**Kick-off memo: three-axis gantry robot for our assembly cells**

Our plants run their own assembly cells and pay for every repair. They need a three-axis gantry robot for pick and place, dispensing and inspection. We will build 150 a year.

**Work**
- Usable travel of at least 300 mm front to back, 280 mm across and 130 mm up and down.
- Payload 10 kg, centred up to 20 mm ahead of the tool face.
- At least 400 mm/s in the horizontal axes and 200 mm/s upright, reached within 0.1 s.
- Push clips home with 500 N, downward.
- Repeatability ±0.05 mm at the tool.
- 5,000 km of travel before guides are replaced.

**Fit**
- Everything that moves, without the tool, stays within 700 mm wide, 950 mm deep and 600 mm high.
- At most 45 kg, so that two people can lift it in.
- It is screwed to a cell table that is open between the robot's supports.
- Existing tool plates have six M6 screws in two columns 65 mm apart, at 37.5 mm pitch. Two diagonal screws carry 8 mm centring sleeves.
- The existing cabinet has 230 V drives for 400 W servo motors, up to 1,600 W in total.

**Surroundings and safety**
- Indoors, with dust, adhesive drips and dropped screws. None of these may reach guides or drives.
- The load must not drop when power fails.
- Protective bonding to IEC 60204-1.

**Upkeep**
- Greasing without taking off the tool or any cover.
- A motor can be changed with hand tools, without setting up the axis again.
- Few kinds of spare part.

**Cost**
- Aim for EUR 5,500 per robot in parts and labour, without the cabinet.

Processes and suppliers are open.

The designer's answer:

## What 10 kg and 500 N ask of the axes

I allow 8.5 kg for the upright axis, so 18.5 kg with payload rides on the cross axis (Y). The bridge adds 12.4 kg, so the front-to-back axis (X) moves 31 kg. Reaching 0.4 m/s in 0.1 s is 4 m/s², or 124 N on X and 74 N on Y. The upright axis (Z) lifts 11.1 kg, 109 N, and must press with 500 N.

The hard case is that press. The tool point is 175 mm ahead of the Y guide, so the force tries to roll the Y carriage off its rail.

## Two driven sides, and a motor folded back

| Choice | Option | Result at the brief's limits |
|---|---|---|
| Base | One module, beam cantilevered | 18.5 kg at 446 mm is 81 N m of roll; the chosen guide would last less than 400 km. Out |
| | Two modules, one driven | Block centres are 59 mm apart and the beam spans 540 mm, so 0.01 mm at the blocks becomes 0.09 mm at the far side. Out |
| | **Two modules, both driven** | Four motors, exactly the cabinet's 1,600 W |
| Drive | Toothed belt | 1.27 N m on a 19 mm pulley radius gives 67 N, less than Z's weight. It needs reducers. Out |
| | **Ball screw** | 718 N at 10 mm lead, no reducer |
| Y motor | In line | The robot becomes about 753 mm wide; 700 is allowed. Out |
| | **Folded back over the beam** | About 633 mm wide |
| Seal | Bellows | Even 30 mm folded at each end leaves Z 91 mm. Out |
| | **Steel strip over a slot** | Costs no travel |

All four axes use one module section, 82 mm wide and 64 mm high. Three bodies are 542 mm long and one is 342 mm. That needs one extrusion die, and the slider and most end parts are shared. It serves both the cost aim and the spares list.

## Motor, screw and brake

Thrust is 2π × torque × 0.9 / lead.

| Axis | Lead | Speed at 3,000 rpm | Rated thrust | Need |
|---|---|---|---|---|
| X, each side | 10 mm | 500 mm/s | 718 N | 86 N, with the column at that side |
| Y | 10 mm | 500 mm/s | 718 N | 74 N |
| Z | 5 mm | 250 mm/s | 1,436 N | 500 N |

Smaller motors would do for X and Y. The 400 W size suits the cabinet's drives and keeps the spares alike.

With 5 mm lead, pressing at 500 N takes 0.44 N m; 10 mm would take 0.88 of the 1.27 N m available. Unpowered, 109 N turns the Z screw with only 0.09 N m, against a 1.3 N m spring-applied brake in the motor.

Each screw runs in a pair of 7001 angular contact bearings at the motor end. A 6000 bearing at the free end slides in its bore as the screw grows. Y's motor drives through two 24-tooth pulleys at 80 mm centres. A slide and a tension screw set the belt. With these alone, the slide could end anywhere in its 10 mm of travel after a motor change. Two M4 set screws in the belt plate, one each side of the tension screw, are therefore run in against the slide's lug once the belt is taut, and stay there.

## Keeping the press force off the guide's limit

Each carriage stands on two wide blocks, each good for 164 N m of roll at rest, so 328 N m together. Z's peak thrust of 4,297 N would put 752 N m on the Y pair and dent it. The Z drive is therefore limited to 0.7 N m. That gives 790 N of press and 138 N m of roll.

In normal work the Y pair carries about 24 N m: 17 from the payload and the rest from the column. With its share of the weight, each block sees about 840 N. At a shock factor of 1.5 to 1.8, (7,650 / load)³ × 50 km lies between 6,000 and 12,000 km.

A bought rail costs less to set up at 600 a year than grinding raceways into our own body.

## A bridge that squares itself on one side

A 10 mm plate, 82 mm high, runs behind the whole body of the Y module. Alone it sags 500 × 540³ / (48 × 69,000 × 459,000) = 0.05 mm under 500 N; the module stiffens it further. This leaves out the twist from 88 N m of roll, which must be worked out before release.

Dowels and centring sleeves square the bridge to the right base module. The left bracket has slots, ±3 mm, and is tightened where its carriage puts it. Two fixed sides would fight any error in spacing.

At the right end of Y, a 28 mm spacer behind the buffer makes the carriage meet it with the column still 9 mm short of the right module's sensor.

## Closing the slot and greasing behind it

A 50 mm stainless strip covers the 40 mm slot and is held down by magnets. In the carriage it rises 9.5 mm over an acetal saddle. At 0.15 mm thick on a 40 mm radius it sees about 360 MPa, reversed at each pass; the fatigue strength of the chosen temper must be checked against that.

Two nipples in a notch of the carriage cover feed drilled ways, one to the nut and one to both guide blocks.

## Materials and processes at 150 robots a year

| Pieces | Material | Process and what it asks |
|---|---|---|
| Module bodies | Aluminium 6063-T6 | Extruded, about 295 m a year; rail seat and holes milled |
| End blocks, housings, feet, brackets, plates | Aluminium 6061-T6 | Milled, painted; too few for casting tools |
| Slider, grease manifold | Aluminium 6061-T6 | Milled; straight drilled ways |
| Carriage and coupling covers | ABS | Moulded; even walls and draft |
| Saddles, shoes | Acetal | Moulded |
| Sealing strips | Spring steel 301 | Cut flat |
| Flags, clamps, sensor brackets | Stainless 304 | Laser cut flat |
| Bearing retainers | Steel S235 | Laser cut, countersunk |
| Chain tray and arms | Aluminium 5052-H32 | Laser cut, bent |
| Bearing spacers | Steel C45 | Turned, ground |

Motors, ball screws, rails, bearings, couplings, belt, sensors and cable chains are bought. Aluminium bodies also keep the robot liftable.

## Cables

Z's three cables run in a chain on the beam. Y's and Z's six run in a second chain on the table. Both bend at 50 mm, about seven times the 7 mm cable. Everything ends at a panel of twelve sockets between the base modules, which also carries the earth studs.

## Building and repairing it

The rail goes into the body first. Slider, blocks, nut and screw run on from the end as one unit, then the bearing ends close it. The strip and cover come last. Base modules are bolted down, followed by feet, brackets, the beam with Y on it, and the column.

Once its coupling cover and plugs are off, an in-line motor needs one coupling clamp and four screws undone. Z must be propped first, as its brake is in the motor. On Y the belt cover, belt and motor slide come off. Afterwards the tension screw draws the slide out until its lug meets the two stops, which brings back the belt's tension; only a new belt needs them set again. The screw bearings stay clamped in both cases.

A new motor's encoder doesn't know where the carriage is. The controller therefore homes that axis by itself, with Z raised first, and takes the edge of the home sensor at 1 mm/s. An input read every 10 ms then places the edge within 0.01 mm, which leaves 0.04 mm for the sensor and the axes' own scatter. On X both motors run together, and the new one takes its zero from the sensor on its own side.

## Check against the brief

| Target | Verdict |
|---|---|
| Travel 300 × 280 × 130 mm | Met: 351 × 325 × 151 between limit sensors |
| 10 kg payload | Met: 24 of 328 N m on the Y guide |
| 400 and 200 mm/s | Met: 500 and 250 |
| Within 0.1 s | Met by estimate: each axis needs less than 0.5 N m, rotor and screw included; Z has 0.7, the others 1.27 |
| Press 500 N | Met in force, 790 N; deflection to be worked out and tested |
| ±0.05 mm | Not shown: the parts list names no preload for nuts and guides. Name it, add up the play, then test |
| 5,000 km | To be tested; estimate 6,000 to 12,000 for the Y guide |
| 700 × 950 × 600 mm | Met: about 633 × 846 × 539, swept |
| 45 kg | Met by estimate, 37 kg; weigh the first one |
| Tool plates | Met: six M6 at 65 × 37.5 mm, with seats for 8 mm sleeves at two diagonal ones |
| Table open between supports | Open: the X chain's fixed end and the panel are screwed down between the base modules. Ask the plants for a table top there, behind the column, or add a cross plate |
| 230 V, 1,600 W | Met: four 400 W motors |
| Load held without power | Met: 1.3 against 0.09 N m |
| Dust, drips, dropped screws | Missed: two open 6 mm key holes in each motor housing need plugs, and the gaps at the top of Y's motor slide, which lead to the belt, need a shield; then test strip and covers |
| Bonding | To be tested: resistance from the cabinet's earth to each module and bracket |
| Greasing | Met on X, and on Z with tool plates up to 80 mm wide; the plants must give their widths. On Y to be tested: the adapter stands 10.5 mm beside the nipples' axes, and the chain arm passes close beside them, about 100 mm higher; a nozzle that passes must be named |
| Motor change | To be tested: hand tools are enough, the controller homes the axis by itself, and on Y two stops bring back the belt tension. Reading the home sensor takes 0.01 of the 0.05 mm; before release the return to taught points must be tested against ±0.05 mm |
| Few kinds of spare | Met in the main: one slider and one set of bearings for all axes, two kinds of motor; but three kinds of ball screw |
| EUR 5,500 | Not costed: quotes and milling times are still needed; the shared section, bought rails and shared moulds serve it |

Trade-offs and open points:
- The column ends 1.5 mm above the mounting plane, so the table must be open or lower there.
- The Y guide depends on the Z torque limit being set. Still open: the controller must refuse to run Z without it, and a crash at full speed must be worked out.
- The strip shoes are staked to the cover. Changing them means taking off whatever is bolted to that carriage.
- The controller must keep the two X motors together, and home an axis after its motor is changed.
- The guide ratings need confirming with the supplier.

The model still has open key holes, gaps at Y's motor slide, nuts and guides without a named preload, and guides whose ratings are unconfirmed.

design.py (build123d, millimetres) builds the pieces and their assembly, and ends with product, the parts list, where each made piece names the folder of its shop programs. Its other words: bodies: what moves as one, the first standing still; joins: how the copies of a body hold; joints: a tree, each at 0 in the pose drawn; stops: copies that meet at the end of a range; couples: gears, screws, belts and cables; cables: drawn only; order: each copy with the way it comes from, and how far; show: about six seconds of the product at work; stands: false if it is held, hung or bolted down; mounted: what a wall, door or bench holds; bends: pressed aside as the other moves; yearly: how many are made in a year; spec: the ratings, loads, sizes and flows of such a product; drives: what moves each axis; tools: tool points with their payload; unit: two parts of one bought reducer or screw; tolerances: datums, sizes and fits that matter, by piece. Part 1 of 4:

FILE: design.py
"""Three-axis gantry robot of four strip-sealed ball screw modules.

A module's pieces are drawn with x across, y from the free end toward the motor, and z up from its underside.
"""
import math
from functools import cache

from build123d import *


# ---- Screws and pins; all screws are set with medium thread lock, but for the earth screws and those that touch plastic
PITCH = {2: 0.4, 3: 0.5, 4: 0.7, 5: 0.8, 6: 1}
CLEAR = {2: 2.4, 3: 3.4, 4: 4.5, 5: 5.5, 6: 6.6}
CAP_HEAD = {2: 3.8, 3: 5.5, 4: 7, 5: 8.5, 6: 10}
CAP_KEY = {2: 1.5, 3: 2.5, 4: 3, 5: 4, 6: 5}
CBORE = {3: 6, 4: 7.5, 5: 9.5, 6: 11}
SINK_HEAD = 2.24  # ISO 10642 head, in diameters
DOWEL_D, DOWEL_L, DOWEL_IN, DOWEL_DEEP, DOWEL_TIGHT, DOWEL_SLIP = 4, 12, 7, 9, 3.97, 4.02  # ISO 8734
DIAMOND_W, DIAMOND_H = 3, 6.6  # the relieved head of one pin at each end of a profile
DOWEL_SEAT, DOWEL_SLOT = DOWEL_L - DOWEL_IN + 1, 6  # between the axes one dowel of a pair stands in a slot
SLEEVE_D, SLEEVE_BORE, SLEEVE_L, SLEEVE_SEAT_D, SLEEVE_SEAT = 8, 6.4, 4, 8.02, 2.1  # centring sleeves round two screws of a carriage
LEAD_IN, SMALL_EDGE = 0.5, 0.3
CLAMP_THREAD, FLAG_THREAD, LID_THREAD, SADDLE_THREAD, RETAINER_THREAD, PLATE_THREAD, NUT_THREAD = 5.7, 6, 7, 8, 8, 9.5, 11.5  # depths

# ---- Profile
LONG, SHORT = 542, 342
BODY_W, SHOULDER_H = 82, 37
UPPER_W, BAND_W, BAND_Z, BODY_H = 57, 58, 55, 64
RECESS_Z, RECESS_DEEP = (10, 23), 1.5
GROOVE_Z, GROOVE_W, GROOVE_DEEP = 60.5, 2.2, 2.5
EDGE = 0.6
ROOM_W, MOUTH_W, LIP_Z, FLOOR = 50, 40, 58, 8.8
GUIDE_WAY_W, GUIDE_WAY_Z = 57, 30
MAGNET_X, MAGNET_W, MAGNET_T = 23, 3, 1.5
NUT_SLOT_Z, NUT_SLOT_MOUTH, NUT_SLOT_W, NUT_SLOT_LIP, NUT_SLOT_DEEP = 30, 3.4, 5.9, 1.3, 3.6  # for DIN 562 M3
MOUNT_X, MOUNT_FIRST, MOUNT_PITCH, MOUNT_DEEP = 34, 81, 100, 14
MOUNT_DOWELS = {LONG: (106, 506), SHORT: (116, 256)}  # in the right row of mounting holes
END_SCREWS = [(x, z) for x in (-MOUNT_X, MOUNT_X) for z in (8, 30)]
END_DOWELS = [(x, 19) for x in (-MOUNT_X, MOUNT_X)]
END_GRIP, END_THREAD = 8, 10

# ---- End block, motor housing and bearing block
BLOCK_T, BLOCK_W, BLOCK_Z, BLOCK_SHOULDER, CORNER = 15, 79, 0.5, 36.5, 1
DIMPLE_D, DIMPLE_X, DIMPLE_L = 4, 27.5, 5  # ends of the side grooves
AXIS_Z = 42
BOSS_W, BOSS_R, FREE_BOSS, FIXED_BOSS = 39, 3, 16, 9.3  # the narrowest matched bearing pair still stands proud for its retainer
HOUSING_W, HOUSING_L, HOUSING_R, EAR_T = 60, 74, 1.5, 13
WINDOW_Y, WALL_Z = (25, 62), (27, 52)
TROUGH_W, TROUGH_Z, TROUGH_R, BELLY_W, BELLY_Z, BELLY_R = 38, 24, 5.5, 44, 21, 7.5
SHOULDER_D, SHOULDER_T, NUT_ROOM_D, COUPLING_WAY = 23, 3, 30, 34
LID_SCREW_X, LID_WALL, LID_RIM, LID_GAP, LID_BOSS = 24, 2, 1.6, 0.25, 9.5
BEARING_BLOCK_T, BEARING_BLOCK_R = 14, 3
SPIGOT_D, SPIGOT_PLAY, SPIGOT_H, PLATE_SCREW = 40, 0.04, 2, 24

# ---- Guide: wide four-row profile rail of size 17
# Column and payload put 24 N m of roll on the two Y blocks, which bear 328 N m at rest and last 6,000 to 12,000 km under it.
RAIL_Z, RAIL_W, RAIL_H, RAIL_WAIST, RAIL_ROWS, RAIL_PITCH, RAIL_SINK, RAIL_GAP = 7.3, 33, 8.6, 30, 18, 40, 5.3, 1
RAIL_SEAT = (-RAIL_W / 2, RAIL_W / 2 + 0.5)  # the rail is screwed down against the left flank
GUIDE_H, GUIDE_W, GUIDE_L, GUIDE_STEEL, GUIDE_GAP, GUIDE_THREAD, GUIDE_PORT = 17, 50, 51, 38, 2.5, 5, 13
GUIDE_HOLES = [(x, y) for x in (-14.5, 14.5) for y in (-7.5, 7.5)]
MANIFOLD_Y, MANIFOLD_T = 5.5, 8  # the blocks butt on the grease manifold between them
GUIDE_Y = [MANIFOLD_Y + s * (MANIFOLD_T + GUIDE_L) / 2 for s in (-1, 1)]

# ---- Ball screw 16 with DIN 69051 nut, bearings and coupling
SCREW_D, LEAD_XY, LEAD_Z = 16, 10, 5
NUT_D, NUT_L, FLANGE_D, FLANGE_FLAT, FLANGE_T, NUT_PCD = 28, 60, 48, 40, 10, 38
NUT_HOLES = [(NUT_PCD / 2 * math.cos(math.radians(a)), NUT_PCD / 2 * math.sin(math.radians(a))) for a in (0, 45, 135, 180, 225, 315)]
FIXED_BORE, FIXED_D, FREE_BORE, FREE_D, BEARING_W = 12, 28, 10, 26, 8  # bearings 7001 and 6000
FIXED_Y, FREE_Y, FREE_FLOOR = -10, 25, 12
JOURNAL_L, JOURNAL_THREAD, FREE_JOURNAL_L = 29, 10, 11
DRIVE_D, DRIVE_L, BELT_DRIVE_L = 10, 12, 27
CLIP_D, CLIP_T, CLIP_GROOVE = 9.6, 1, 1.1  # DIN 471
SPACER_D, SPACER_BORE, SPACER_L, SPACER_Y = 17, 12.1, 4, FIXED_Y + 2 * BEARING_W
BELT_JOURNAL_L = JOURNAL_L + SPACER_L  # on Y a second spacer brings the lock nut's set screw out of the bearing block
LOCK_AF, LOCK_T, KEY_WAY_D = 19, 8, 6
LOCK_Y = SPACER_Y + SPACER_L
RETAINER_W, RETAINER_T, RETAINER_R, RETAINER_SCREW = 38, 4, 3, 13
BUFFER_D, BUFFER_BORE, BUFFER_L, BUFFER_SEAT, BUFFER_SEAT_D = 28, 20, 12, 4, 28.2  # 90 Shore A, with 5 mm of room to give
BUFFER_RING_T, BUFFER_SPACER_L = 2, 28  # behind the free end's buffer: a steel ring, or on Y a spacer
COUPLING_D, COUPLING_L, HUB_L = 30, 35, 11
COUPLING_Y = FIXED_Y + JOURNAL_L + DRIVE_L - HUB_L  # both shafts end flush with their hubs, clear of the spider
SPIDER_BORE, JAW_BORE, JAW_GAP, PINCH_X, PINCH_Y = 10.5, 18, 1, 10.5, 4
KEY_WAYS, KEY_WAY_L = [(-HOUSING_W / 2, LOCK_Y + LOCK_T / 2, AXIS_Z), (-HOUSING_W / 2, COUPLING_Y + HUB_L / 2, AXIS_Z - PINCH_X)], 21

# ---- Carriage
PAD_X, PAD_PITCH, PAD_L, PAD_IN, PAD_OUT, PAD_Z = 32.5, 37.5, 17, 26, 38.5, 78
PADS = [(x, y) for x in (-PAD_X, PAD_X) for y in (-PAD_PITCH, 0, PAD_PITCH)]
SLEEVES = [PADS[0], PADS[-1]]
COVER_SCREWS = [(x, y * PAD_PITCH / 2) for x in (-PAD_X, PAD_X) for y in (-1, 1)]
BAR_L = 2 * PAD_PITCH + PAD_L
SLIDER_Y, SLIDER_W, NECK_W = (-50, 60), 48, 38
SLIDER_Z = RAIL_Z + GUIDE_H
NECK_Z, DECK_Z, WING_Z, BAR_Z, WING_L, WING_R = 57, 62, (65, 70), 72, 65, 3.5
DATUM_X, DATUM_Z = (-GUIDE_W / 2 - 2.5, -GUIDE_W / 2), (SLIDER_Z - 2.5, SLIDER_Z + 4)  # shoulder that lines up both blocks
NUT_BORE, NUT_BORE_L, SCREW_WAY, GUIDE_GRIP = NUT_D + 0.02, 51, 18, 3.5
NUT_ZONE, DOWEL_ZONE = 0.04, 0.06  # position of the nut's seat, and of the profile's end dowels
GUIDE_SCREWS = [(x, block + y) for block in GUIDE_Y for x, y in GUIDE_HOLES]
NIPPLE_AT, NIPPLE_THREAD = (PAD_OUT, 5.5, sum(WING_Z) / 2), 4
COVER_L, COVER_W, COVER_FLAT, COVER_NOSE_W, COVER_R = 135, 82, 95, 65, 4
COVER_Z, COVER_NOSE_Z, COVER_WALL, COVER_PLAY = (65.5, 77.5), 71.5, 1.8, 0.2
COVER_BOSS, COVER_SEAT_Z, NOTCH_L, NOTCH_Z = 9, 74, 18.5, 73.5
DRAFT, LID_DRAFT, SHUT_DRAFT, ROOT_R = 1, 0.6, 3, 0.6
SHOE_W, SHOE_L, SHOE_Z = 51, 6, (64.6, 67.5)
SHOE_Y = (COVER_L - SHOE_L) / 2
PEG_X, PEG_D, PEG_L, PEG_BOSS, PEG_HEAD, PEG_HEAD_T = 18, 2, 1.8, 3, 3.6, 0.8  # heat-staked
SADDLE_L, SADDLE_SCREW = 64, 12
FLAG_L, BLADE_L, FLAG_T, FLAG_Z, FLAG_SCREW_Y, FLAG_SCREW_Z = 17, 22, 1, (55, 73), NIPPLE_AT[1], 69.5
SIDE_HOLES = {side: [(side * PAD_OUT, y, z) for y in (-FLAG_SCREW_Y, FLAG_SCREW_Y)] for side, z in ((-1, FLAG_SCREW_Z), (1, NIPPLE_AT[2]))}

# ---- Closed grease ways: each nipple feeds a well in the slider. The rear well ends on the manifold between the guide blocks;
# the front one is plugged below and opens on the grease hole in the nut's barrel, which fits its bore closely
GREASE_WAY, WELL_D, WELL_X, WELL_PLUG, WELL_THREAD, PORT_D = 2.5, 5, NUT_D / 2, 6, 8, 3
NUT_WELL, GUIDE_WELL = ((WELL_X, y, SLIDER_Z) for _, y, _ in SIDE_HOLES[1])
WELL_L, WELL_POINT = NIPPLE_AT[2] - SLIDER_Z, 1.5
MANIFOLD_W, MANIFOLD_Z, MANIFOLD_GRIP, MANIFOLD_THREAD, MANIFOLD_PLUG_THREAD = 40, 16.5, 4.5, 7, 4
MANIFOLD_SCREWS, PORT_Z = [(x, MANIFOLD_Y) for x in (-16, -7)], RAIL_Z + GUIDE_PORT
SEAL_CORD, SEAL_SEAT, PORT_SEAL, WELL_SEAL = 1, 0.75, 4, 5.5  # O-rings, by their bores

# ---- Sealing strip
STRIP_W = 50
STRIP_T, STRIP_LIFT, STRIP_R, STRIP_ANGLE, STRIP_FOOT = 0.15, 9.5, 40, 15, 64
CLAMP_L, CLAMP_T, CLAMP_R, CLAMP_SCREW_X, CLAMP_SCREW_Y = 12, 1, 1.5, 15, 5

# ---- Sensors; each limit trips 8 mm or more before its buffer, and the brackets can be set along their slot
SENSOR_FIRST, SENSOR_LAST, SENSOR_STEP = 98, 86, 23  # from the free end, from the motor end, from home to limit
SENSOR_X, SENSOR_W, SENSOR_T, SENSOR_SLOT, SENSOR_Z = -40, 14, 6.4, 5, (40, 53, 62)
SENSOR_EAR_L, SENSOR_EAR_T, SENSOR_EAR_H, SENSOR_SCREW_Y = 22, 3, 8, 7.5
SENSOR_SCREW_Z = SENSOR_Z[1] - SENSOR_EAR_H / 2
SENSOR_PLUG_X, SENSOR_PLUG_Z = -47.5, 32
SPLITTER_L, SPLITTER_T, SPLITTER_Z, SPLITTER_SCREWS, SPLITTER_BEFORE = 32, 9, (18, 34), 20, 32  # ahead of the home sensor
BRACKET_T, BRACKET_HALF, BRACKET_TAIL, TAIL_HOLE, BRACKET_Z, BRACKET_PLAY = 3, 12, 32, 27, 25, 0.3  # thick enough for a full M3 thread

# ---- Servo motor with a 60 mm flange
MOTOR_W, MOTOR_L, MOTOR_FLANGE, MOTOR_FRONT, MOTOR_FLAT = 60, 106, 7, 58, 40
MOTOR_CAP_FLAT, MOTOR_CAP_CORE, MOTOR_SEAM = 26, 44, 0.4
TIE_SCREWS = [(x, y) for x in (-16.5, 16.5) for y in (-26, 26)]
PILOT_D, PILOT_H, MOTOR_PCD, SHAFT_D, SHAFT_L = 50, 3, 70, 14, 30
PILOT_BORE, PILOT_DEEP = PILOT_D + 0.03, PILOT_H + 0.5
MOTOR_HOLES = [(i * MOTOR_PCD / 2 / math.sqrt(2), j * MOTOR_PCD / 2 / math.sqrt(2)) for i in (-1, 1) for j in (-1, 1)]
POWER_AT, ENCODER_AT = 44, 98
PLUG_L, PLUG_SOCKET, PLUG_EARS, PLUG_EAR_T, PLUG_SCREW = 14, 4, 30, 3, 12.5
PLUG_NOSE, PLUG_NOSE_D, PLUG_OUT, PLUG_AHEAD = 15.5, 8.4, 4.4, 6.5
POWER_PLUG, ENCODER_PLUG, Y_ENCODER_PLUG = (15, 10), (20, 7), (20, 12)

# ---- Belt drive
BELT_PITCH, BELT_W, PULLEY_TEETH, BELT_TEETH = 5, 15, 24, 56  # HTD 5M
BELT_C = (BELT_TEETH - PULLEY_TEETH) * BELT_PITCH / 2
PULLEY_OD, PULLEY_RIM, PULLEY_FACE, PULLEY_RIM_T, PULLEY_HUB, PULLEY_HUB_L = 37.05, 42, 17, 1.5, 27, 8
PULLEY_L = PULLEY_HUB_L + PULLEY_FACE + 2 * PULLEY_RIM_T
PULLEY_Y = FIXED_Y + BELT_JOURNAL_L
KEYS = {DRIVE_D: (3, 16, 1.8), SHAFT_D: (5, 20, 3)}  # DIN 6885: width, length, depth in the shaft
CASE_X, CASE_W, CASE_R, BELT_PLATE_T = (-33, 117), 66, 1.5, 13
BELT_COVER_H, BELT_COVER_DROP, BELT_COVER_RUN, BELT_COVER_SEAT, BELT_COVER_NOTCH = 29, 3, 25, 24, 8
BELT_COVER_WALL, BELT_COVER_SIDE, BELT_COVER_R, HUB_ROOM_D = 3, 2.5, 15, 32
HUB_ROOMS = (0, sum(CASE_X))
CASE_SCREWS = [(x, s * (CASE_W - BELT_COVER_NOTCH) / 2) for x in (CASE_X[0] + BELT_COVER_NOTCH / 2, CASE_X[1] - BELT_COVER_NOTCH / 2) for s in (-1, 1)]
BELT_WAY_W, BELT_WAY_DEEP, BELT_WINDOW_X, BELT_WINDOW_R, PLATE_GRIP = 44, 5, (52, 113), 5.5, 4  # the screw heads are sunk into the belt way's floor
SLIDE_L, SLIDE_W, SLIDE_T, SLIDE_SLIT, SLIDE_SLIT_DEEP = 62, 64, 6, 24, 4.5
LUG_T, LUG_W, LUG_H, SLIDE_TRAVEL, SLIDE_WASHER_T = 5.5, 34, 10, (-8, 2), 0.5  # run right in, the belt passes the rims
SLIDE_STOPS = [(CASE_X[1], y, BELT_PLATE_T / 2) for y in (-11, 11)]  # set screws that meet the slide's lug when the belt is taut
SLIDE_SCREWS = [(x, y) for x in (-14, 14) for y in (-26, 26)]

# ---- Gantry, and the carriages' places from each module's free end
SPAN, X_AT, Y_AT, Z_AT = 540, 450, 284, 194
FOOT_W, FOOT_L, FOOT_T, FOOT_GRIP = 78, 88, 15, 8
BEAM_L, BEAM_T, BEAM_AHEAD = SPAN + FOOT_W, 10, 42
KNEE_L, KNEE_LAND, KNEE_EYE, EYE_D, EYE_DEEP = 65, 3, (42, 7), 4, 8
KNEE_CHEEK, KNEE_WALL, KNEE_BASE, KNEE_R = 10, 9, 12, 7.5
KNEE_DOWN = [(x, y) for x in (-18, 18) for y in (24, 46)]
KNEE_SLOTS, SPAN_ADJUST, WASHER_T = [(x, z) for x in (-12, 12) for z in (26, 48)], 3, 1.6
KNEE_DOWELS, KNEE_BEAM_DOWEL = [(x, 50, 0) for x in (-34, 34)], 37
BEAM_GRIP, BEAM_END_HOLE = 4, 57
Y_END, Z_FOOT = 295, 1.5
ADAPTER_W, ADAPTER_T, ADAPTER_Y, ADAPTER_GRIP = 92, 12, (-82, 138), 5.5
BEAM_Y, BEAM_Z = X_AT - BEAM_AHEAD, PAD_Z + FOOT_T + BODY_W / 2
COLUMN_X, COLUMN_Y = Y_END - Y_AT, BEAM_Y - PAD_Z - ADAPTER_T

# ---- Cable chains and their brackets; each chain's fixed end lies at the middle of its moving end's stroke
CHAIN_PITCH, CHAIN_LINKS, CHAIN_R, CHAIN_H, CHAIN_CHEEK, CHAIN_PIN = 18, 20, 50, 18, 4, 6
CHAIN_W, COMBS = {"x": 50, "y": 30}, {"x": (-12.5, 12.5), "y": (0,)}  # inner widths, and a tongue for each module's three cables
CHAIN_END_L, CHAIN_BASE_L, CHAIN_BASE_T, CHAIN_SCREW_X, CHAIN_SCREW_IN, COMB_L, COMB_W = 22, 15, 4.5, -15, 7, 10, 20
SHEET_T, SHEET_R, SHEET_CORNER, SHEET_THREAD = 3, 4, 3, 9
TIE_W, TIE_T, TIE_HOLE, TIE_HOLES = 2.5, 1, 4, COMB_W + 3
X_CHAIN_X, X_CHAIN_PIN = -140, 190  # the moving end's pin, from the back of the beam
Y_CHAIN_Y, Y_CHAIN_Z, Y_CHAIN_PIN = 35, 62, -80  # from the back of the beam; underside of the lower run; the moving end's pin, from the column
TRAY_X, TRAY_W, TRAY_LIP, TRAY_TOP = (-108, 110), 59, 16, 124
TRAY_SCREWS, X_ARM_SCREWS = ([(x, 0, 115) for x in xs] for xs in ((-90, 0, 90), (X_CHAIN_X - 18, X_CHAIN_X + 18)))
X_ARM_WAIST = (55, 95, 160)  # the cables from the Y chain come up beside it
Y_ARM_W, Y_ARM_X, Y_ARM_FOOT, Y_ARM_TIES = 40, (-24, -72), 28, (55, 100)  # its middle at the adapter and at its leg
Y_ARM_SCREWS = [(Y_ARM_X[0] + x, 7, 0) for x in (-12, 12)]

# ---- Cables, their clips, the connector panel and the earth points
MOTOR_CABLE, SENSOR_CABLE, SENSOR_LEAD = 7, 5, 3
P_CLIP_W, P_CLIP_T, P_CLIP_REACH, P_CLIP_Y = 8, 1, {SENSOR_LEAD: 9, MOTOR_CABLE: 11}, {LONG: (215, 330), SHORT: (155,)}
COLUMN_CLIPS, BEAM_CLIPS = [(x, 320, 0) for x in (-MOUNT_X, 0)], [(x, 21, 0) for x in (-211, -177)]
SOCKET_D, SOCKET_HOLE, SOCKET_PITCH, SOCKET_NECK, SOCKET_TAIL, SOCKET_NUT_T, SOCKET_Z = 16, 16.2, 28, 10, 20, 3, (20, 48)
PANEL_W, PANEL_H, PANEL_FOOT, PANEL_T, PANEL_R, PANEL_BOLT = 170, 63, 30, 2, 2, (56, 20)
PANEL_AT = (45, 597, 0)
SOCKET_X = [(k - 2.5) * SOCKET_PITCH for k in range(6)]
EARTH_WIRE, EARTH_AT, EARTH_THREAD, M4_NUT_T = 3.5, (-HOUSING_W / 2, 19, 20), 9, 3.2
STUDS = [(s * 2 * SOCKET_PITCH, 0, sum(SOCKET_Z) / 2) for s in (1, -1, 0)]  # for the right module, the left module and the cabinet
PALM_W, PALM_T, BARREL_D, BARREL_X, SPRING_WASHER_T = 8, 1.6, 4.2, (7, 14), 0.9

UP, DOWN, RIGHT, LEFT, BACK, FRONT = (0, 0, 1), (0, 0, -1), (1, 0, 0), (-1, 0, 0), (0, 1, 0), (0, -1, 0)
ABOVE, BELOW = (Align.CENTER, Align.CENTER, Align.MIN), (Align.CENTER, Align.CENTER, Align.MAX)
CUT = Mode.SUBTRACT


# ---- Features that many pieces share
def at(point, axis=UP):
    """A place whose z points along axis."""
    return Location(Plane(origin=point, x_dir=BACK if axis[0] else RIGHT, z_dir=axis))


def about(width, middle=0):
    return middle - width / 2, middle + width / 2


def corners(half):
    return [(i * half, j * half) for i in (-1, 1) for j in (-1, 1)]


def slab(xs, ys, zs, mode=Mode.ADD):
    with Locations((sum(xs) / 2, sum(ys) / 2, sum(zs) / 2)):
        Box(*(abs(b - a) for a, b in (xs, ys, zs)), mode=mode)


def pad(xs, ys, zs, r, mode=Mode.ADD):
    """A rounded rectangle across the module, extruded along it."""
    with BuildSketch(Plane.XZ.offset(-ys[1])) as section:
        with Locations((sum(xs) / 2, sum(zs) / 2)):
            RectangleRounded(xs[1] - xs[0], zs[1] - zs[0], r)
    extrude(section.sketch, amount=ys[1] - ys[0], mode=mode)


def plate(xs, ys, zs, r=0, taper=0, mode=Mode.ADD):
    """A rectangle extruded upward, with round corners or draft."""
    with BuildSketch(Plane.XY.offset(zs[0])) as outline:
        with Locations((sum(xs) / 2, sum(ys) / 2)):
            Rectangle(abs(xs[1] - xs[0]), abs(ys[1] - ys[0]))
        if r:
            fillet(outline.vertices(), r)
    extrude(outline.sketch, amount=zs[1] - zs[0], taper=taper, mode=mode)


def rod(d, z0, z1, mode=Mode.ADD):
    with Locations((0, 0, z0)):
        Cylinder(d / 2, z1 - z0, align=ABOVE, mode=mode)


def drafted(points, d, z0, z1, mode=Mode.ADD, angle=DRAFT):
    """Moulded bosses or holes, d across at z0 and widening upward."""
    with Locations(*[(x, y, z0) for x, y in points]):
        Cone(d / 2, d / 2 + (z1 - z0) * math.tan(math.radians(angle)), z1 - z0, align=ABOVE, mode=mode)


def holes(points, face, d, depth, lead_in=0):
    """Holes into a face that looks along face."""
    with Locations(*[at(p, face) for p in points]):
        Cylinder(d / 2, depth, align=BELOW, mode=CUT)
        if lead_in:
            Cone(d / 2, d / 2 + lead_in, lead_in, align=BELOW, mode=CUT)


def drill_depth(size, depth):
    """Full-diameter depth of the tap drill under a blind thread."""
    return depth + 2 * PITCH[size]


def tapped(points, face, size, depth):
    holes(points, face, size, depth)
    holes(points, face, size - PITCH[size], drill_depth(size, depth))


def counterbored(points, face, size, thickness, grip):
    holes(points, face, CBORE[size], thickness - grip)
    holes(points, face, CLEAR[size], thickness)


def countersunk(points, face, size, thickness):
    holes(points, face, CLEAR[size], thickness, (SINK_HEAD * size - CLEAR[size]) / 2)


def dowel_slot(mouth, face, along, depth):
    with BuildSketch(Plane(mouth, along, face)) as outline:
        SlotOverall(DOWEL_SLOT, DOWEL_SLIP)
    extrude(outline.sketch, amount=-depth, mode=CUT)


def dowel_seats(hole, slot):
    """In a top face: a reamed hole, and a slot that points at it."""
    holes([hole], UP, DOWEL_SLIP, DOWEL_SEAT, LEAD_IN)
    dowel_slot(slot, UP, Vector(hole) - Vector(slot), DOWEL_SEAT)


def sleeve_seats(points, face):
    holes(points, face, SLEEVE_SEAT_D, SLEEVE_SEAT, SMALL_EDGE)


def seal_seat(mouth, face, bore):
    holes([mouth], face, bore + 2 * SEAL_CORD, SEAL_SEAT)


# ---- Profiles
def mount_rows(length):
    return [MOUNT_FIRST, *range(MOUNT_FIRST + MOUNT_PITCH // 2, length, MOUNT_PITCH)]


def rail_holes(length):
    count = length // RAIL_PITCH + 1
    return [(x, BLOCK_T + length / 2 + (k - (count - 1) / 2) * RAIL_PITCH) for k in range(count) for x in about(RAIL_ROWS)]


def profile_section(underside=0):
    """The extruded section; only its left side has the slot for the sensors' nuts."""
    side, band, magnet = BODY_W / 2, BAND_W / 2, about(MAGNET_W + 0.1, MAGNET_X)
    groove, mouth, slot = about(GROOVE_W, GROOVE_Z), about(NUT_SLOT_MOUTH, NUT_SLOT_Z), about(NUT_SLOT_W, NUT_SLOT_Z)
    lip, root, recess = side - NUT_SLOT_LIP, side - NUT_SLOT_DEEP, side - RECESS_DEEP
    lower = [(side - EDGE + underside, underside), (side, EDGE), (side, RECESS_Z[0]), (recess, RECESS_Z[0]), (recess, RECESS_Z[1]), (side, RECESS_Z[1])]
    nut_slot = [(side, mouth[0]), (lip, mouth[0]), (lip, slot[0]), (root, slot[0]), (root, slot[1]), (lip, slot[1]), (lip, mouth[1]), (side, mouth[1])]
    upper = [(side, SHOULDER_H - EDGE), (side - EDGE, SHOULDER_H), (UPPER_W / 2, SHOULDER_H), (UPPER_W / 2, BAND_Z), (band, BAND_Z),
             (band, groove[0]), (band - GROOVE_DEEP, groove[0]), (band - GROOVE_DEEP, groove[1]), (band, groove[1]),
             (band, BODY_H - EDGE), (band - EDGE, BODY_H),
             (magnet[1], BODY_H), (magnet[1], BODY_H - MAGNET_T), (magnet[0], BODY_H - MAGNET_T), (magnet[0], BODY_H)]
    inside = [(MOUTH_W / 2, BODY_H), (MOUTH_W / 2, LIP_Z), (ROOM_W / 2, LIP_Z), (ROOM_W / 2, GUIDE_WAY_Z), (GUIDE_WAY_W / 2, GUIDE_WAY_Z), (GUIDE_WAY_W / 2, FLOOR)]
    return lower + upper + inside + [(-x, z) for x, z in reversed(lower + nut_slot + upper + inside)]


def profile(length):
    end = BLOCK_T + length
    with BuildPart() as part:
        with BuildSketch(Plane.XZ.offset(-end)):
            Polygon(*profile_section(), align=None)
        extrude(amount=length)
        slab(RAIL_SEAT, (BLOCK_T, end), (RAIL_Z, FLOOR), CUT)
        holes([(x, y, 0) for x, y in rail_holes(length)], DOWN, 4, RAIL_Z)
        holes([(MOUNT_X, y, 0) for y in MOUNT_DOWELS[length]], DOWN, DOWEL_TIGHT, DOWEL_DEEP, LEAD_IN)
        mounts = [(x, y, 0) for x in (-MOUNT_X, MOUNT_X) for y in mount_rows(length)]
        holes(mounts, DOWN, 6, MOUNT_DEEP)
        holes(mounts, DOWN, 6 - PITCH[6], SHOULDER_H)
        for y, face in ((BLOCK_T, FRONT), (end, BACK)):
            tapped([(x, y, z) for x, z in END_SCREWS], face, 4, END_THREAD)
            holes([(x, y, z) for x, z in END_DOWELS], face, DOWEL_TIGHT, DOWEL_DEEP, LEAD_IN)
    return part.part


def make_long_profile():
    return profile(LONG)


def make_short_profile():
    with BuildPart() as part:
        add(profile(SHORT))
        tapped(COLUMN_CLIPS, DOWN, 3, RAIL_Z)  # for the cable clips
    return part.part


# ---- Module ends
def inner_boss(ys, clamp_y):
    """Reaches into the profile, houses the bearing and carries the strip clamp."""
    pad(about(BOSS_W), ys, (AXIS_Z - BOSS_W / 2, BODY_H), BOSS_R)
    slab(about(BOSS_W), ys, (AXIS_Z, BODY_H))
    tapped([(x, clamp_y, BODY_H) for x in (-CLAMP_SCREW_X, CLAMP_SCREW_X)], UP, 3, CLAMP_THREAD)


def make_end_block():
    top = BLOCK_T + FREE_BOSS
    with BuildPart() as part:
        pad(about(BLOCK_W), (0, BLOCK_T), (BLOCK_Z, BLOCK_SHOULDER), CORNER)
        pad(about(UPPER_W), (0, BLOCK_T), (BLOCK_Z, BODY_H), CORNER)
        inner_boss((BLOCK_T, top), BLOCK_T + CLAMP_SCREW_Y)
        holes([(0, top, AXIS_Z)], BACK, BUFFER_SEAT_D, BUFFER_SEAT)
        holes([(0, top - BUFFER_SEAT, AXIS_Z)], BACK, FREE_D, top - BUFFER_SEAT - FREE_FLOOR, SMALL_EDGE)  # seat of bearing 6000
        counterbored([(x, 0, z) for x, z in END_SCREWS], FRONT, 4, BLOCK_T, END_GRIP)
        holes([(x, BLOCK_T, z) for x, z in END_DOWELS], BACK, DOWEL_SLIP, DOWEL_IN, LEAD_IN)
        holes([(x, BLOCK_T, GROOVE_Z) for x in (-DIMPLE_X, DIMPLE_X)], BACK, DIMPLE_D, DIMPLE_L)
    return part.part


def fixed_end(length, ear, room):
    """Ears, boss and seat of the bearing pair 7001, with room behind it for the lock nut."""
    seat = FIXED_Y + 2 * BEARING_W
    pad(about(BLOCK_W), (0, ear), (BLOCK_Z, BLOCK_SHOULDER), CORNER)
    inner_boss((-FIXED_BOSS, 0), -CLAMP_SCREW_Y)
    holes([(0, -FIXED_BOSS, AXIS_Z)], FRONT, FIXED_D, FIXED_BOSS + seat, LEAD_IN)
    holes([(0, seat, AXIS_Z)], FRONT, SHOULDER_D, SHOULDER_T)
    holes([(0, length, AXIS_Z)], BACK, room, length - seat - SHOULDER_T)
    tapped([(x, -FIXED_BOSS, AXIS_Z + z) for x, z in corners(RETAINER_SCREW)], FRONT, 3, RETAINER_THREAD)
    counterbored([(x, ear, z) for x, z in END_SCREWS], BACK, 4, ear, END_GRIP)
    holes([(x, 0, z) for x, z in END_DOWELS], FRONT, DOWEL_SLIP, DOWEL_IN, LEAD_IN)


def make_motor_housing():
    square = about(HOUSING_W, AXIS_Z)
    with BuildPart() as part:
        pad(about(HOUSING_W), (0, WINDOW_Y[0]), square, HOUSING_R)
        pad(about(HOUSING_W), (WINDOW_Y[1], HOUSING_L), square, HOUSING_R)
        slab(about(HOUSING_W), WINDOW_Y, (BELLY_Z, WALL_Z[1]))
        for side in (-1, 1):
            plate((side * BELLY_W / 2, side * HOUSING_W), WINDOW_Y, (BELLY_Z, WALL_Z[0]), BELLY_R, mode=CUT)
        plate(about(TROUGH_W), WINDOW_Y, (TROUGH_Z, WALL_Z[1]), TROUGH_R, mode=CUT)
        fixed_end(HOUSING_L, EAR_T, COUPLING_WAY)
        holes([(0, HOUSING_L, AXIS_Z)], BACK, PILOT_BORE, PILOT_DEEP, LEAD_IN)  # pilot of the 60 mm servo flange
        holes([(x, HOUSING_L, AXIS_Z + z) for x, z in MOTOR_HOLES], BACK, 5, HOUSING_L - WINDOW_Y[1])
        holes(KEY_WAYS, LEFT, KEY_WAY_D, KEY_WAY_L)  # let a key reach the lock nut's set screw and the coupling's front clamp screw
        tapped([(x, sum(WINDOW_Y) / 2, WALL_Z[1]) for x in (-LID_SCREW_X, LID_SCREW_X)], UP, 3, LID_THREAD)
        tapped([EARTH_AT], LEFT, 4, EARTH_THREAD)  # earth point, kept bare
    return part.part


LID_L, LID_H = WINDOW_Y[1] - WINDOW_Y[0] - 2 * LID_GAP, AXIS_Z + HOUSING_W / 2 - WALL_Z[1]
LID_SCREWS = [(-LID_SCREW_X, 0), (LID_SCREW_X, 0)]


def coupling_cover_outside():
    with BuildPart() as part:
        plate(about(HOUSING_W), about(LID_L), (0, LID_H), taper=LID_DRAFT)
        fillet(part.faces().sort_by(Axis.Z)[-1].edges().filter_by(Axis.Y), HOUSING_R)
        drafted(LID_SCREWS, CBORE[3], LID_WALL, LID_H, CUT, LID_DRAFT)
    return part.part


def make_coupling_cover():
    with BuildPart() as room:
        plate(about(HOUSING_W - 2 * LID_RIM), about(LID_L + 4), (0, LID_H - LID_WALL), taper=SHUT_DRAFT)
        fillet(room.faces().sort_by(Axis.Z)[-1].edges().filter_by(Axis.Y), ROOT_R)
        drafted(LID_SCREWS, LID_BOSS, 0, LID_H, CUT, LID_DRAFT)
    with BuildPart() as part:
        add(coupling_cover_outside())
        add(room.part, mode=CUT)
        holes([(x, y, 0) for x, y in LID_SCREWS], DOWN, CLEAR[3], LID_WALL)
    return part.part


def make_bearing_block():
    with BuildPart() as part:
        pad(about(HOUSING_W), (0, BEARING_BLOCK_T), about(HOUSING_W, AXIS_Z), BEARING_BLOCK_R)
        with Locations(at((0, BEARING_BLOCK_T, AXIS_Z), BACK)):
            Cylinder((SPIGOT_D - SPIGOT_PLAY) / 2, SPIGOT_H, align=ABOVE)
        chamfer(part.faces().sort_by(Axis.Y)[-1].edges(), LEAD_IN)
        fixed_end(BEARING_BLOCK_T + SPIGOT_H, BEARING_BLOCK_T, NUT_ROOM_D)
        tapped([(x, BEARING_BLOCK_T, AXIS_Z + z) for x, z in corners(PLATE_SCREW)], BACK, 4, PLATE_THREAD)
    return part.part


def make_bearing_retainer():
    with BuildPart() as part:
        plate(about(RETAINER_W), about(RETAINER_W), (0, RETAINER_T), RETAINER_R)
        Hole(BUFFER_BORE / 2)
        countersunk([(x, y, RETAINER_T) for x, y in corners(RETAINER_SCREW)], UP, 3, RETAINER_T)
    return part.part


def ring(outside, bore, length, edge=0):
    with BuildPart() as part:
        with BuildSketch():
            Circle(outside / 2)
            Circle(bore / 2, mode=CUT)
        extrude(amount=length)
        if edge:
            chamfer(part.edges().filter_by(GeomType.CIRCLE), edge)
    return part.part


def make_buffer():
    return ring(BUFFER_D, BUFFER_BORE, BUFFER_L)


def make_buffer_ring():  # DIN 988
    return ring(BUFFER_D, BUFFER_BORE, BUFFER_RING_T)


def make_buffer_spacer():  # the buffer on it meets the carriage with the column 9 mm short of the right base module's sensor
    return ring(BUFFER_D, BUFFER_BORE, BUFFER_SPACER_L)


def make_bearing_spacer():
    return ring(SPACER_D, SPACER_BORE, SPACER_L, SMALL_EDGE)


# ---- Carriage
def make_slider():
    with BuildPart() as part:
        slab(about(SLIDER_W), SLIDER_Y, (SLIDER_Z, NECK_Z))
        slab((DATUM_X[0], 0), SLIDER_Y, (SLIDER_Z, DATUM_Z[1]))
        slab(DATUM_X, SLIDER_Y, DATUM_Z)
        slab(about(NECK_W), SLIDER_Y, (NECK_Z, DECK_Z))
        slab(about(NECK_W), about(WING_L), (DECK_Z, WING_Z[0]))
        slab(about(2 * PAD_IN), about(WING_L), WING_Z)
        for side, face in ((-1, LEFT), (1, RIGHT)):
            slab((side * PAD_IN, side * PAD_OUT), about(BAR_L), (WING_Z[0], BAR_Z))
            for y in (-PAD_PITCH, 0, PAD_PITCH):
                slab((side * PAD_IN, side * PAD_OUT), about(PAD_L, y), (BAR_Z, PAD_Z))
            tapped(SIDE_HOLES[side], face, 3, FLAG_THREAD)
        roots = [(x, y, sum(WING_Z) / 2) for x in (-PAD_IN, PAD_IN) for y in about(WING_L)]
        fillet([part.edges().sort_by_distance(root)[0] for root in roots], WING_R)
        holes([(x, y, PAD_Z) for x, y in PADS], UP, 6, PAD_Z - WING_Z[0])
        sleeve_seats([(x, y, PAD_Z) for x, y in SLEEVES], UP)
        holes([(x, y, BAR_Z) for x, y in COVER_SCREWS], UP, 3, BAR_Z - WING_Z[0])
        counterbored([(x, y, WING_Z[1]) for x, y in GUIDE_SCREWS], UP, 4, WING_Z[1] - SLIDER_Z, GUIDE_GRIP)
        tapped([(0, y, WING_Z[1]) for y in (-SADDLE_SCREW, SADDLE_SCREW)], UP, 3, SADDLE_THREAD)
        holes([(0, SLIDER_Y[0], AXIS_Z)], FRONT, NUT_BORE, NUT_BORE_L, LEAD_IN)  # pilot of the DIN 69051 nut
        holes([(0, SLIDER_Y[0], AXIS_Z)], FRONT, SCREW_WAY, SLIDER_Y[1] - SLIDER_Y[0])
        tapped([(x, SLIDER_Y[0], AXIS_Z + z) for x, z in NUT_HOLES], FRONT, 5, NUT_THREAD)
        holes(SIDE_HOLES[1], RIGHT, GREASE_WAY, PAD_OUT - WELL_X)
        holes([NUT_WELL, GUIDE_WELL], DOWN, WELL_D, WELL_L)
        with Locations(NUT_WELL, GUIDE_WELL), Locations((0, 0, WELL_L)):
            Cone(WELL_D / 2, 0, WELL_POINT, align=ABOVE, mode=CUT)
        holes([NUT_WELL], DOWN, WELL_PLUG, WELL_THREAD)
        seal_seat(GUIDE_WELL, DOWN, WELL_SEAL)
        tapped([(x, y, SLIDER_Z) for x, y in MANIFOLD_SCREWS], DOWN, 3, MANIFOLD_THREAD)
    return part.part


MANIFOLD_PORTS = [((0, y, PORT_Z), face) for y, face in zip(about(MANIFOLD_T, MANIFOLD_Y), (FRONT, BACK))]
MANIFOLD_PLUG = (MANIFOLD_W / 2, MANIFOLD_Y, PORT_Z)


def make_grease_manifold():
    """Leads the grease from the slider's well into the end ports of both guide blocks."""
    with BuildPart() as part:
        slab(about(MANIFOLD_W), about(MANIFOLD_T, MANIFOLD_Y), (MANIFOLD_Z, SLIDER_Z))
        holes([GUIDE_WELL], UP, GREASE_WAY, SLIDER_Z - PORT_Z)
        holes([MANIFOLD_PLUG], RIGHT, GREASE_WAY, MANIFOLD_W / 2)
        holes([MANIFOLD_PLUG], RIGHT, 3, MANIFOLD_PLUG_THREAD)
        for mouth, face in MANIFOLD_PORTS:
            holes([mouth], face, PORT_D, MANIFOLD_T / 2)
            seal_seat(mouth, face, PORT_SEAL)
        counterbored([(x, y, MANIFOLD_Z) for x, y in MANIFOLD_SCREWS], DOWN, 3, SLIDER_Z - MANIFOLD_Z, MANIFOLD_GRIP)
    return part.part


def cover_form(inset):
    """The carriage cover's outside, or its inside if inset by the wall."""
    side, nose, flat, end = COVER_W / 2, COVER_NOSE_W / 2, COVER_FLAT / 2, COVER_L / 2
    half = [(nose, -end), (side, -flat), (side, flat), (nose, end)]
    roof = [(end, COVER_Z[0]), (end, COVER_NOSE_Z - inset), (flat, COVER_Z[1] - inset)]
    with BuildPart() as part:
        with BuildSketch(Plane.XY.offset(COVER_Z[0])) as plan:
            Polygon(*half, *[(-x, -y) for x, y in half], align=None)
            fillet(plan.vertices(), COVER_R)
            if inset:
                offset(amount=-inset)
        extrude(amount=PAD_Z - COVER_Z[0], taper=DRAFT)
        with BuildSketch(Plane.YZ):
            Polygon(*roof, *[(-y, z) for y, z in reversed(roof)], align=None)
        extrude(amount=COVER_W, both=True, mode=Mode.INTERSECT)
    return part.part


def carriage_cover_outside():
    with BuildPart() as part:
        add(cover_form(0))
        drafted(COVER_SCREWS, CBORE[3], COVER_SEAT_Z, COVER_Z[1], CUT)
    return part.part


def make_carriage_cover(staked=True):
    pegs = [(x, y) for x in (-PEG_X, PEG_X) for y in (-SHOE_Y, SHOE_Y)]
    with BuildPart() as room:
        add(cover_form(COVER_WALL))
        drafted(COVER_SCREWS, COVER_BOSS, BAR_Z, COVER_Z[1], CUT)
        drafted(pegs, PEG_BOSS, SHOE_Z[1], COVER_Z[1], CUT)
    with BuildPart() as part:
        add(carriage_cover_outside())
        add(room.part, mode=CUT)
        holes([(x, y, BAR_Z) for x, y in COVER_SCREWS], DOWN, CLEAR[3], COVER_SEAT_Z - BAR_Z)
        for side in (-1, 1):
            for y in (-PAD_PITCH, 0, PAD_PITCH):
                plate((side * (PAD_IN - COVER_PLAY), side * (PAD_OUT + COVER_PLAY)), about(PAD_L + 2 * COVER_PLAY, y), (COVER_Z[1] - COVER_WALL, PAD_Z), taper=DRAFT, mode=CUT)
            plate((side * PAD_OUT, side * COVER_W), about(NOTCH_L), (COVER_Z[0], NOTCH_Z), taper=SHUT_DRAFT, mode=CUT)
            plate(about(SHOE_W + 4 * COVER_PLAY), about(2 * SHOE_L, side * SHOE_Y), (COVER_Z[0], SHOE_Z[1]), taper=DRAFT, mode=CUT)
        with Locations(*pegs):
            neck = SHOE_Z[1] - PEG_L
            rod(PEG_D, neck, SHOE_Z[1])
            if staked:
                rod(PEG_HEAD, neck - PEG_HEAD_T, neck)
            else:
                rod(PEG_D, neck - PEG_HEAD_T * (PEG_HEAD / PEG_D) ** 2, neck)
    return part.part


def make_strip_shoe():
    with BuildPart() as part:
        drop = SHOE_Z[1] - SHOE_Z[0]
        with BuildSketch(Plane.XY.offset(SHOE_Z[1])):
            Rectangle(SHOE_W, SHOE_L)
        extrude(amount=-drop, taper=DRAFT)
        fillet(part.faces().sort_by(Axis.Z)[0].edges().sort_by(SortBy.LENGTH)[-2:], 1)
        mouths = [(x, 0, SHOE_Z[0]) for x in (-PEG_X, PEG_X)]
        holes(mouths, DOWN, PEG_D + 2 * COVER_PLAY, drop)
        holes(mouths, DOWN, PEG_HEAD + COVER_PLAY, drop - PEG_L)
    return part.part


STRIP_RAMP = (STRIP_LIFT - (2 * STRIP_R + STRIP_T) * (1 - math.cos(math.radians(STRIP_ANGLE)))) / math.sin(math.radians(STRIP_ANGLE))
STRIP_CREST = STRIP_FOOT - (2 * STRIP_R + STRIP_T) * math.sin(math.radians(STRIP_ANGLE)) - STRIP_RAMP * math.cos(math.radians(STRIP_ANGLE))


def strip_line(start, end, above):
    """The strip's way over the carriage, so far above its underside."""
    z, hollow, crown = BODY_H + above, STRIP_R + STRIP_T - above, STRIP_R + above
    last = Line((start, z), (-STRIP_FOOT, z))
    for radius, turn, run in ((hollow, 1, STRIP_RAMP), (crown, -1, 2 * STRIP_CREST), (crown, -1, STRIP_RAMP), (hollow, 1, end - STRIP_FOOT)):
        arc = JernArc(last @ 1, last % 1, radius, turn * STRIP_ANGLE)
        last = Line(arc @ 1, arc @ 1 + (arc % 1) * run)


def saddle_outside():
    with BuildPart() as part:
        with BuildSketch(Plane.YZ):
            with BuildLine():
                strip_line(-COVER_L, COVER_L, -0.05)
                Polyline((COVER_L, BODY_H - 0.05), (COVER_L, 0), (-COVER_L, 0), (-COVER_L, BODY_H - 0.05))
            make_face()
        extrude(amount=STRIP_W, both=True)
        plate(about(STRIP_W), about(SADDLE_L), (WING_Z[1], PAD_Z), 2, DRAFT, Mode.INTERSECT)
    return part.part


def make_strip_saddle():
    crest = BODY_H + STRIP_LIFT
    with BuildPart() as part:
        add(saddle_outside())
        holes([(0, y, crest) for y in (-SADDLE_SCREW, SADDLE_SCREW)], UP, CLEAR[3], STRIP_LIFT, (SINK_HEAD * 3 - CLEAR[3]) / 2 + 0.4)
    return part.part


def strip_ends(length, carriage):
    return BLOCK_T - carriage, BLOCK_T + length - carriage


def sealing_strip(length, carriage):
    """Flat spring strip, drawn as it lies sprung over the carriage; its origin is under the carriage's middle."""
    start, end = strip_ends(length, carriage)
    with BuildPart() as part:
        with BuildSketch(Plane.YZ):
            with BuildLine():
                strip_line(start, end, 0)
                strip_line(start, end, STRIP_T)
                for y in (start, end):
                    Line((y, BODY_H), (y, BODY_H + STRIP_T))
            make_face()
        extrude(amount=STRIP_W / 2, both=True)
        holes([(x, y, BODY_H + STRIP_T) for x in (-CLAMP_SCREW_X, CLAMP_SCREW_X) for y in (start + CLAMP_SCREW_Y, end - CLAMP_SCREW_Y)], UP, CLEAR[4], STRIP_T)
    return part.part


def make_x_sealing_strip():
    return sealing_strip(LONG, X_AT)


def make_y_sealing_strip():
    return sealing_strip(LONG, Y_AT)


def make_z_sealing_strip():
    return sealing_strip(SHORT, Z_AT)


def make_strip_clamp():
    with BuildPart() as part:
        plate(about(STRIP_W), (0, CLAMP_L), (0, CLAMP_T), CLAMP_R)
        holes([(x, CLAMP_SCREW_Y, CLAMP_T) for x in (-CLAMP_SCREW_X, CLAMP_SCREW_X)], UP, CLEAR[3], CLAMP_T)
    return part.part


def sensor_flag(ahead):
    """Its blade reaches so much further toward the free end."""
    (front, rear), (left, right) = (-BLADE_L / 2 - ahead, BLADE_L / 2), about(FLAG_L)
    with BuildPart() as part:
        with BuildSketch() as outline:
            Polygon((front, FLAG_Z[0]), (rear, FLAG_Z[0]), (rear, BODY_H), (right, BODY_H), (right, FLAG_Z[1]), (left, FLAG_Z[1]), (left, BODY_H), (front, BODY_H), align=None)
            fillet(outline.vertices(), CORNER)
        extrude(amount=FLAG_T)
        holes([(x, FLAG_SCREW_Z, FLAG_T) for x in (-FLAG_SCREW_Y, FLAG_SCREW_Y)], UP, CLEAR[3], FLAG_T)
    return part.part


def make_sensor_flag():
    return sensor_flag(0)


def make_long_sensor_flag():
    return sensor_flag(BUFFER_SPACER_L - BUFFER_RING_T)


def sensor_bracket(count):
    """Drawn flat: x runs along the module from the first sensor, y is the height on the module."""
    sensors = [k * SENSOR_STEP for k in range(count)]
    end, top = sensors[-1] + BRACKET_HALF, SENSOR_Z[1]
    with BuildPart() as part:
        with BuildSketch() as outline:
            Polygon((-BRACKET_HALF, BRACKET_Z), (end, BRACKET_Z), (end, top), (-BRACKET_TAIL, top),
                    (-BRACKET_TAIL, top - SENSOR_EAR_H), (-BRACKET_HALF, top - SENSOR_EAR_H), align=None)
            fillet(outline.vertices(), CORNER)
        extrude(amount=BRACKET_T)
        for x in sensors:
            slab(about(SENSOR_T + 2 * BRACKET_PLAY, x), (SENSOR_Z[0] - BRACKET_PLAY, top), (0, BRACKET_T), CUT)
            holes([(x + y, SENSOR_SCREW_Z, BRACKET_T) for y in (-SENSOR_SCREW_Y, SENSOR_SCREW_Y)], UP, 3, BRACKET_T)
        holes([(x, NUT_SLOT_Z, BRACKET_T) for x in (-SENSOR_SCREW_Y, sensors[-1] + SENSOR_SCREW_Y)], UP, CLEAR[3], BRACKET_T)
        holes([(-TAIL_HOLE, SENSOR_SCREW_Z, BRACKET_T)], UP, CLEAR[3], BRACKET_T)
    return part.part


def make_single_sensor_bracket():
    return sensor_bracket(1)


def make_double_sensor_bracket():
    return sensor_bracket(2)


# ---- Belt case: drawn with the screw's axis on z and the motor toward +x
def make_belt_plate():
    with BuildPart() as part:
        plate(CASE_X, about(CASE_W), (0, BELT_PLATE_T), CASE_R)
        plate(BELT_WINDOW_X, about(BELT_WAY_W), (0, BELT_PLATE_T), BELT_WINDOW_R, mode=CUT)
        with BuildSketch(Plane.XY.offset(BELT_PLATE_T)):
            with Locations((BELT_C / 2, 0)):
                SlotCenterToCenter(BELT_C, BELT_WAY_W)
        extrude(amount=-BELT_WAY_DEEP, mode=CUT)
        with BuildSketch():
            with Locations(*[(BELT_C + x + sum(SLIDE_TRAVEL) / 2, y) for x, y in SLIDE_SCREWS]):
                SlotCenterToCenter(SLIDE_TRAVEL[1] - SLIDE_TRAVEL[0], CLEAR[4])
        extrude(amount=BELT_PLATE_T, mode=CUT)
        holes([(0, 0, 0)], DOWN, SPIGOT_D, BELT_PLATE_T, LEAD_IN)
        counterbored([(x, y, BELT_PLATE_T) for x, y in corners(PLATE_SCREW)], UP, 4, BELT_PLATE_T, PLATE_GRIP)
        holes([(x, y, BELT_PLATE_T) for x, y in CASE_SCREWS], UP, 3, BELT_PLATE_T)
        countersunk([(CASE_X[1], 0, BELT_PLATE_T / 2)], RIGHT, 4, CASE_X[1] - BELT_WINDOW_X[1])
        holes(SLIDE_STOPS, RIGHT, 4, CASE_X[1] - BELT_WINDOW_X[1])
    return part.part

def make_belt_cover():
    x0, x1 = CASE_X
    low = BELT_COVER_H - BELT_COVER_DROP
    with BuildPart() as part:
        with BuildSketch(Plane.XZ):
            with BuildLine():
                Polyline((x0, low), (x0, 0), (x1, 0), (x1, low))
                top = Line((x0 + BELT_COVER_RUN, BELT_COVER_H), (x1 - BELT_COVER_RUN, BELT_COVER_H))
                TangentArc(top @ 0, (x0, low), tangent=(-1, 0))
                TangentArc(top @ 1, (x1, low), tangent=(1, 0))
            make_face()
        extrude(amount=CASE_W, both=True)
        plate(CASE_X, about(CASE_W), (0, 2 * BELT_COVER_H), CASE_R, mode=Mode.INTERSECT)
        plate((x0 + BELT_COVER_WALL, x1 - BELT_COVER_WALL), about(CASE_W - 2 * BELT_COVER_SIDE), (0, low - BELT_COVER_WALL), BELT_COVER_R, mode=CUT)
        holes([(x, 0, 0) for x in HUB_ROOMS], DOWN, HUB_ROOM_D, low)  # room for the pulley's hub, whichever way round the cover goes on
        for x, y in CASE_SCREWS:
            out = (math.copysign(BELT_COVER_NOTCH / 2, x), math.copysign(BELT_COVER_NOTCH / 2, y))
            plate(about(2 * BELT_COVER_NOTCH, x + out[0]), about(2 * BELT_COVER_NOTCH, y + out[1]), (BELT_COVER_SEAT, BELT_COVER_H), BELT_COVER_NOTCH / 2, mode=CUT)
        holes([(x, y, 0) for x, y in CASE_SCREWS], DOWN, CLEAR[3], BELT_COVER_SEAT)
    return part.part


def make_motor_slide():
    with BuildPart() as part:
        plate(about(SLIDE_L), about(SLIDE_W), (0, SLIDE_T), CASE_R)
        slab((SLIDE_L / 2 - LUG_T, SLIDE_L / 2), about(LUG_W), (SLIDE_T, SLIDE_T + LUG_H))
        holes([(0, 0, 0)], DOWN, PILOT_BORE, SLIDE_T, LEAD_IN)  # pilot of the 60 mm servo flange
        slab((0, SLIDE_L), about(SLIDE_SLIT), (0, SLIDE_SLIT_DEEP), CUT)
        holes([(x, y, 0) for x, y in MOTOR_HOLES], DOWN, 5, SLIDE_T)
        holes([(x, y, 0) for x, y in SLIDE_SCREWS], DOWN, 4, SLIDE_T)
        holes([(SLIDE_L / 2, 0, SLIDE_T + BELT_PLATE_T / 2)], RIGHT, 4, LUG_T)
    return part.part


# ---- Bridge and column
FOOT_TAPS = [(x, BEAM_T - BEAM_AHEAD + y) for x, y in KNEE_DOWN]
BEAM_MOUNTS = [(Y_END - row, y) for row in mount_rows(LONG) for y in (-MOUNT_X, MOUNT_X)]
BEAM_TAPS = [(s * SPAN / 2 + x, z - BODY_W / 2) for s in (-1, 1) for x, z in KNEE_SLOTS]
BEAM_SHEET_TAPS = [(x, z - BEAM_Z, 0) for x, _, z in TRAY_SCREWS + X_ARM_SCREWS]
ADAPTER_MOUNTS = [(x, Z_FOOT + mount_rows(SHORT)[k] - BEAM_Z) for k in (0, 2) for x in (-MOUNT_X, MOUNT_X)]
ADAPTER_TAPS = [(x, ADAPTER_Y[1], ADAPTER_T - y) for x, y, _ in Y_ARM_SCREWS]
# Sleeves and dowels square each axis to the one that carries it. The right base module leads;
# the left bracket has no dowels, and is tightened where its carriage puts it
FOOT_DOWELS = [(x, BEAM_T - BEAM_AHEAD + y, FOOT_T) for x, y, _ in KNEE_DOWELS]
BEAM_DOWEL = (SPAN / 2, KNEE_BEAM_DOWEL - BODY_W / 2, 0)
BEAM_DOWELS = [(Y_END - y, MOUNT_X, BEAM_T) for y in MOUNT_DOWELS[LONG]]
ADAPTER_DOWELS = [(MOUNT_X, Z_FOOT + y - BEAM_Z, ADAPTER_T) for y in MOUNT_DOWELS[SHORT]]
ADAPTER_SLEEVES = [(-y, x, 0) for x, y in SLEEVES]


def make_beam_foot():
    with BuildPart() as part:
        plate(about(FOOT_W), about(FOOT_L), (0, FOOT_T), CORNER)
        counterbored([(x, y, FOOT_T) for x, y in PADS], UP, 6, FOOT_T, FOOT_GRIP)
        holes([(x, y, FOOT_T) for x, y in FOOT_TAPS], UP, 6, FOOT_T)
        dowel_seats(*FOOT_DOWELS)
        sleeve_seats([(x, y, 0) for x, y in SLEEVES], DOWN)
    return part.part


def knee_section():
    return [(0, 0), (KNEE_L, 0), (KNEE_L, KNEE_LAND), (KNEE_LAND, KNEE_L), (0, KNEE_L)]


def make_beam_bracket():
    with BuildPart() as part:
        with BuildSketch(Plane.YZ):
            Polygon(*knee_section(), align=None)
        extrude(amount=FOOT_W / 2, both=True)
        plate(about(FOOT_W - 2 * KNEE_CHEEK), (KNEE_WALL, 2 * KNEE_L), (KNEE_BASE, KNEE_L), KNEE_R, mode=CUT)
        holes([(x, y, 0) for x, y in KNEE_DOWN], DOWN, CLEAR[6], KNEE_BASE)
        with BuildSketch(Plane.XZ):  # slots take up the base modules' spacing
            with Locations(*KNEE_SLOTS):
                SlotCenterToCenter(2 * SPAN_ADJUST, CLEAR[6])
        extrude(amount=-KNEE_WALL, mode=CUT)
        holes(KNEE_DOWELS, DOWN, DOWEL_TIGHT, KNEE_L, LEAD_IN)
        dowel_slot((0, 0, KNEE_BEAM_DOWEL), FRONT, UP, DOWEL_SEAT)
        for side, face in ((-1, LEFT), (1, RIGHT)):
            holes([(side * FOOT_W / 2, *KNEE_EYE)], face, EYE_D, EYE_DEEP)
    return part.part


def make_beam_plate():
    """Drawn lying on its back, with the face for the Y module upward."""
    with BuildPart() as part:
        plate(about(BEAM_L), about(BODY_W), (0, BEAM_T))
        counterbored([(x, y, 0) for x, y in BEAM_MOUNTS], DOWN, 6, BEAM_T, BEAM_GRIP)
        holes([(x, y, 0) for x, y in BEAM_TAPS], DOWN, 6, BEAM_T)
        holes(BEAM_SHEET_TAPS, DOWN, 4, BEAM_T)
        holes(BEAM_CLIPS, DOWN, 3, BEAM_T)
        holes([BEAM_DOWEL], DOWN, DOWEL_TIGHT, BEAM_T, LEAD_IN)
        dowel_seats(*BEAM_DOWELS)
        for side, face in ((-1, LEFT), (1, RIGHT)):
            tapped([(side * BEAM_L / 2, BEAM_END_HOLE - BODY_W / 2, BEAM_T / 2)], face, 5, END_THREAD)
    return part.part


def make_z_adapter():
    """Drawn lying on the Y carriage, with the face for the Z module upward."""
    with BuildPart() as part:
        plate(about(ADAPTER_W), ADAPTER_Y, (0, ADAPTER_T), CORNER)
        counterbored([(y, x, ADAPTER_T) for x, y in PADS], UP, 6, ADAPTER_T, ADAPTER_GRIP)
        counterbored([(x, y, 0) for x, y in ADAPTER_MOUNTS], DOWN, 6, ADAPTER_T, ADAPTER_GRIP)
        dowel_seats(*ADAPTER_DOWELS)
        sleeve_seats(ADAPTER_SLEEVES, DOWN)
        tapped(ADAPTER_TAPS, BACK, 4, SHEET_THREAD)
    return part.part
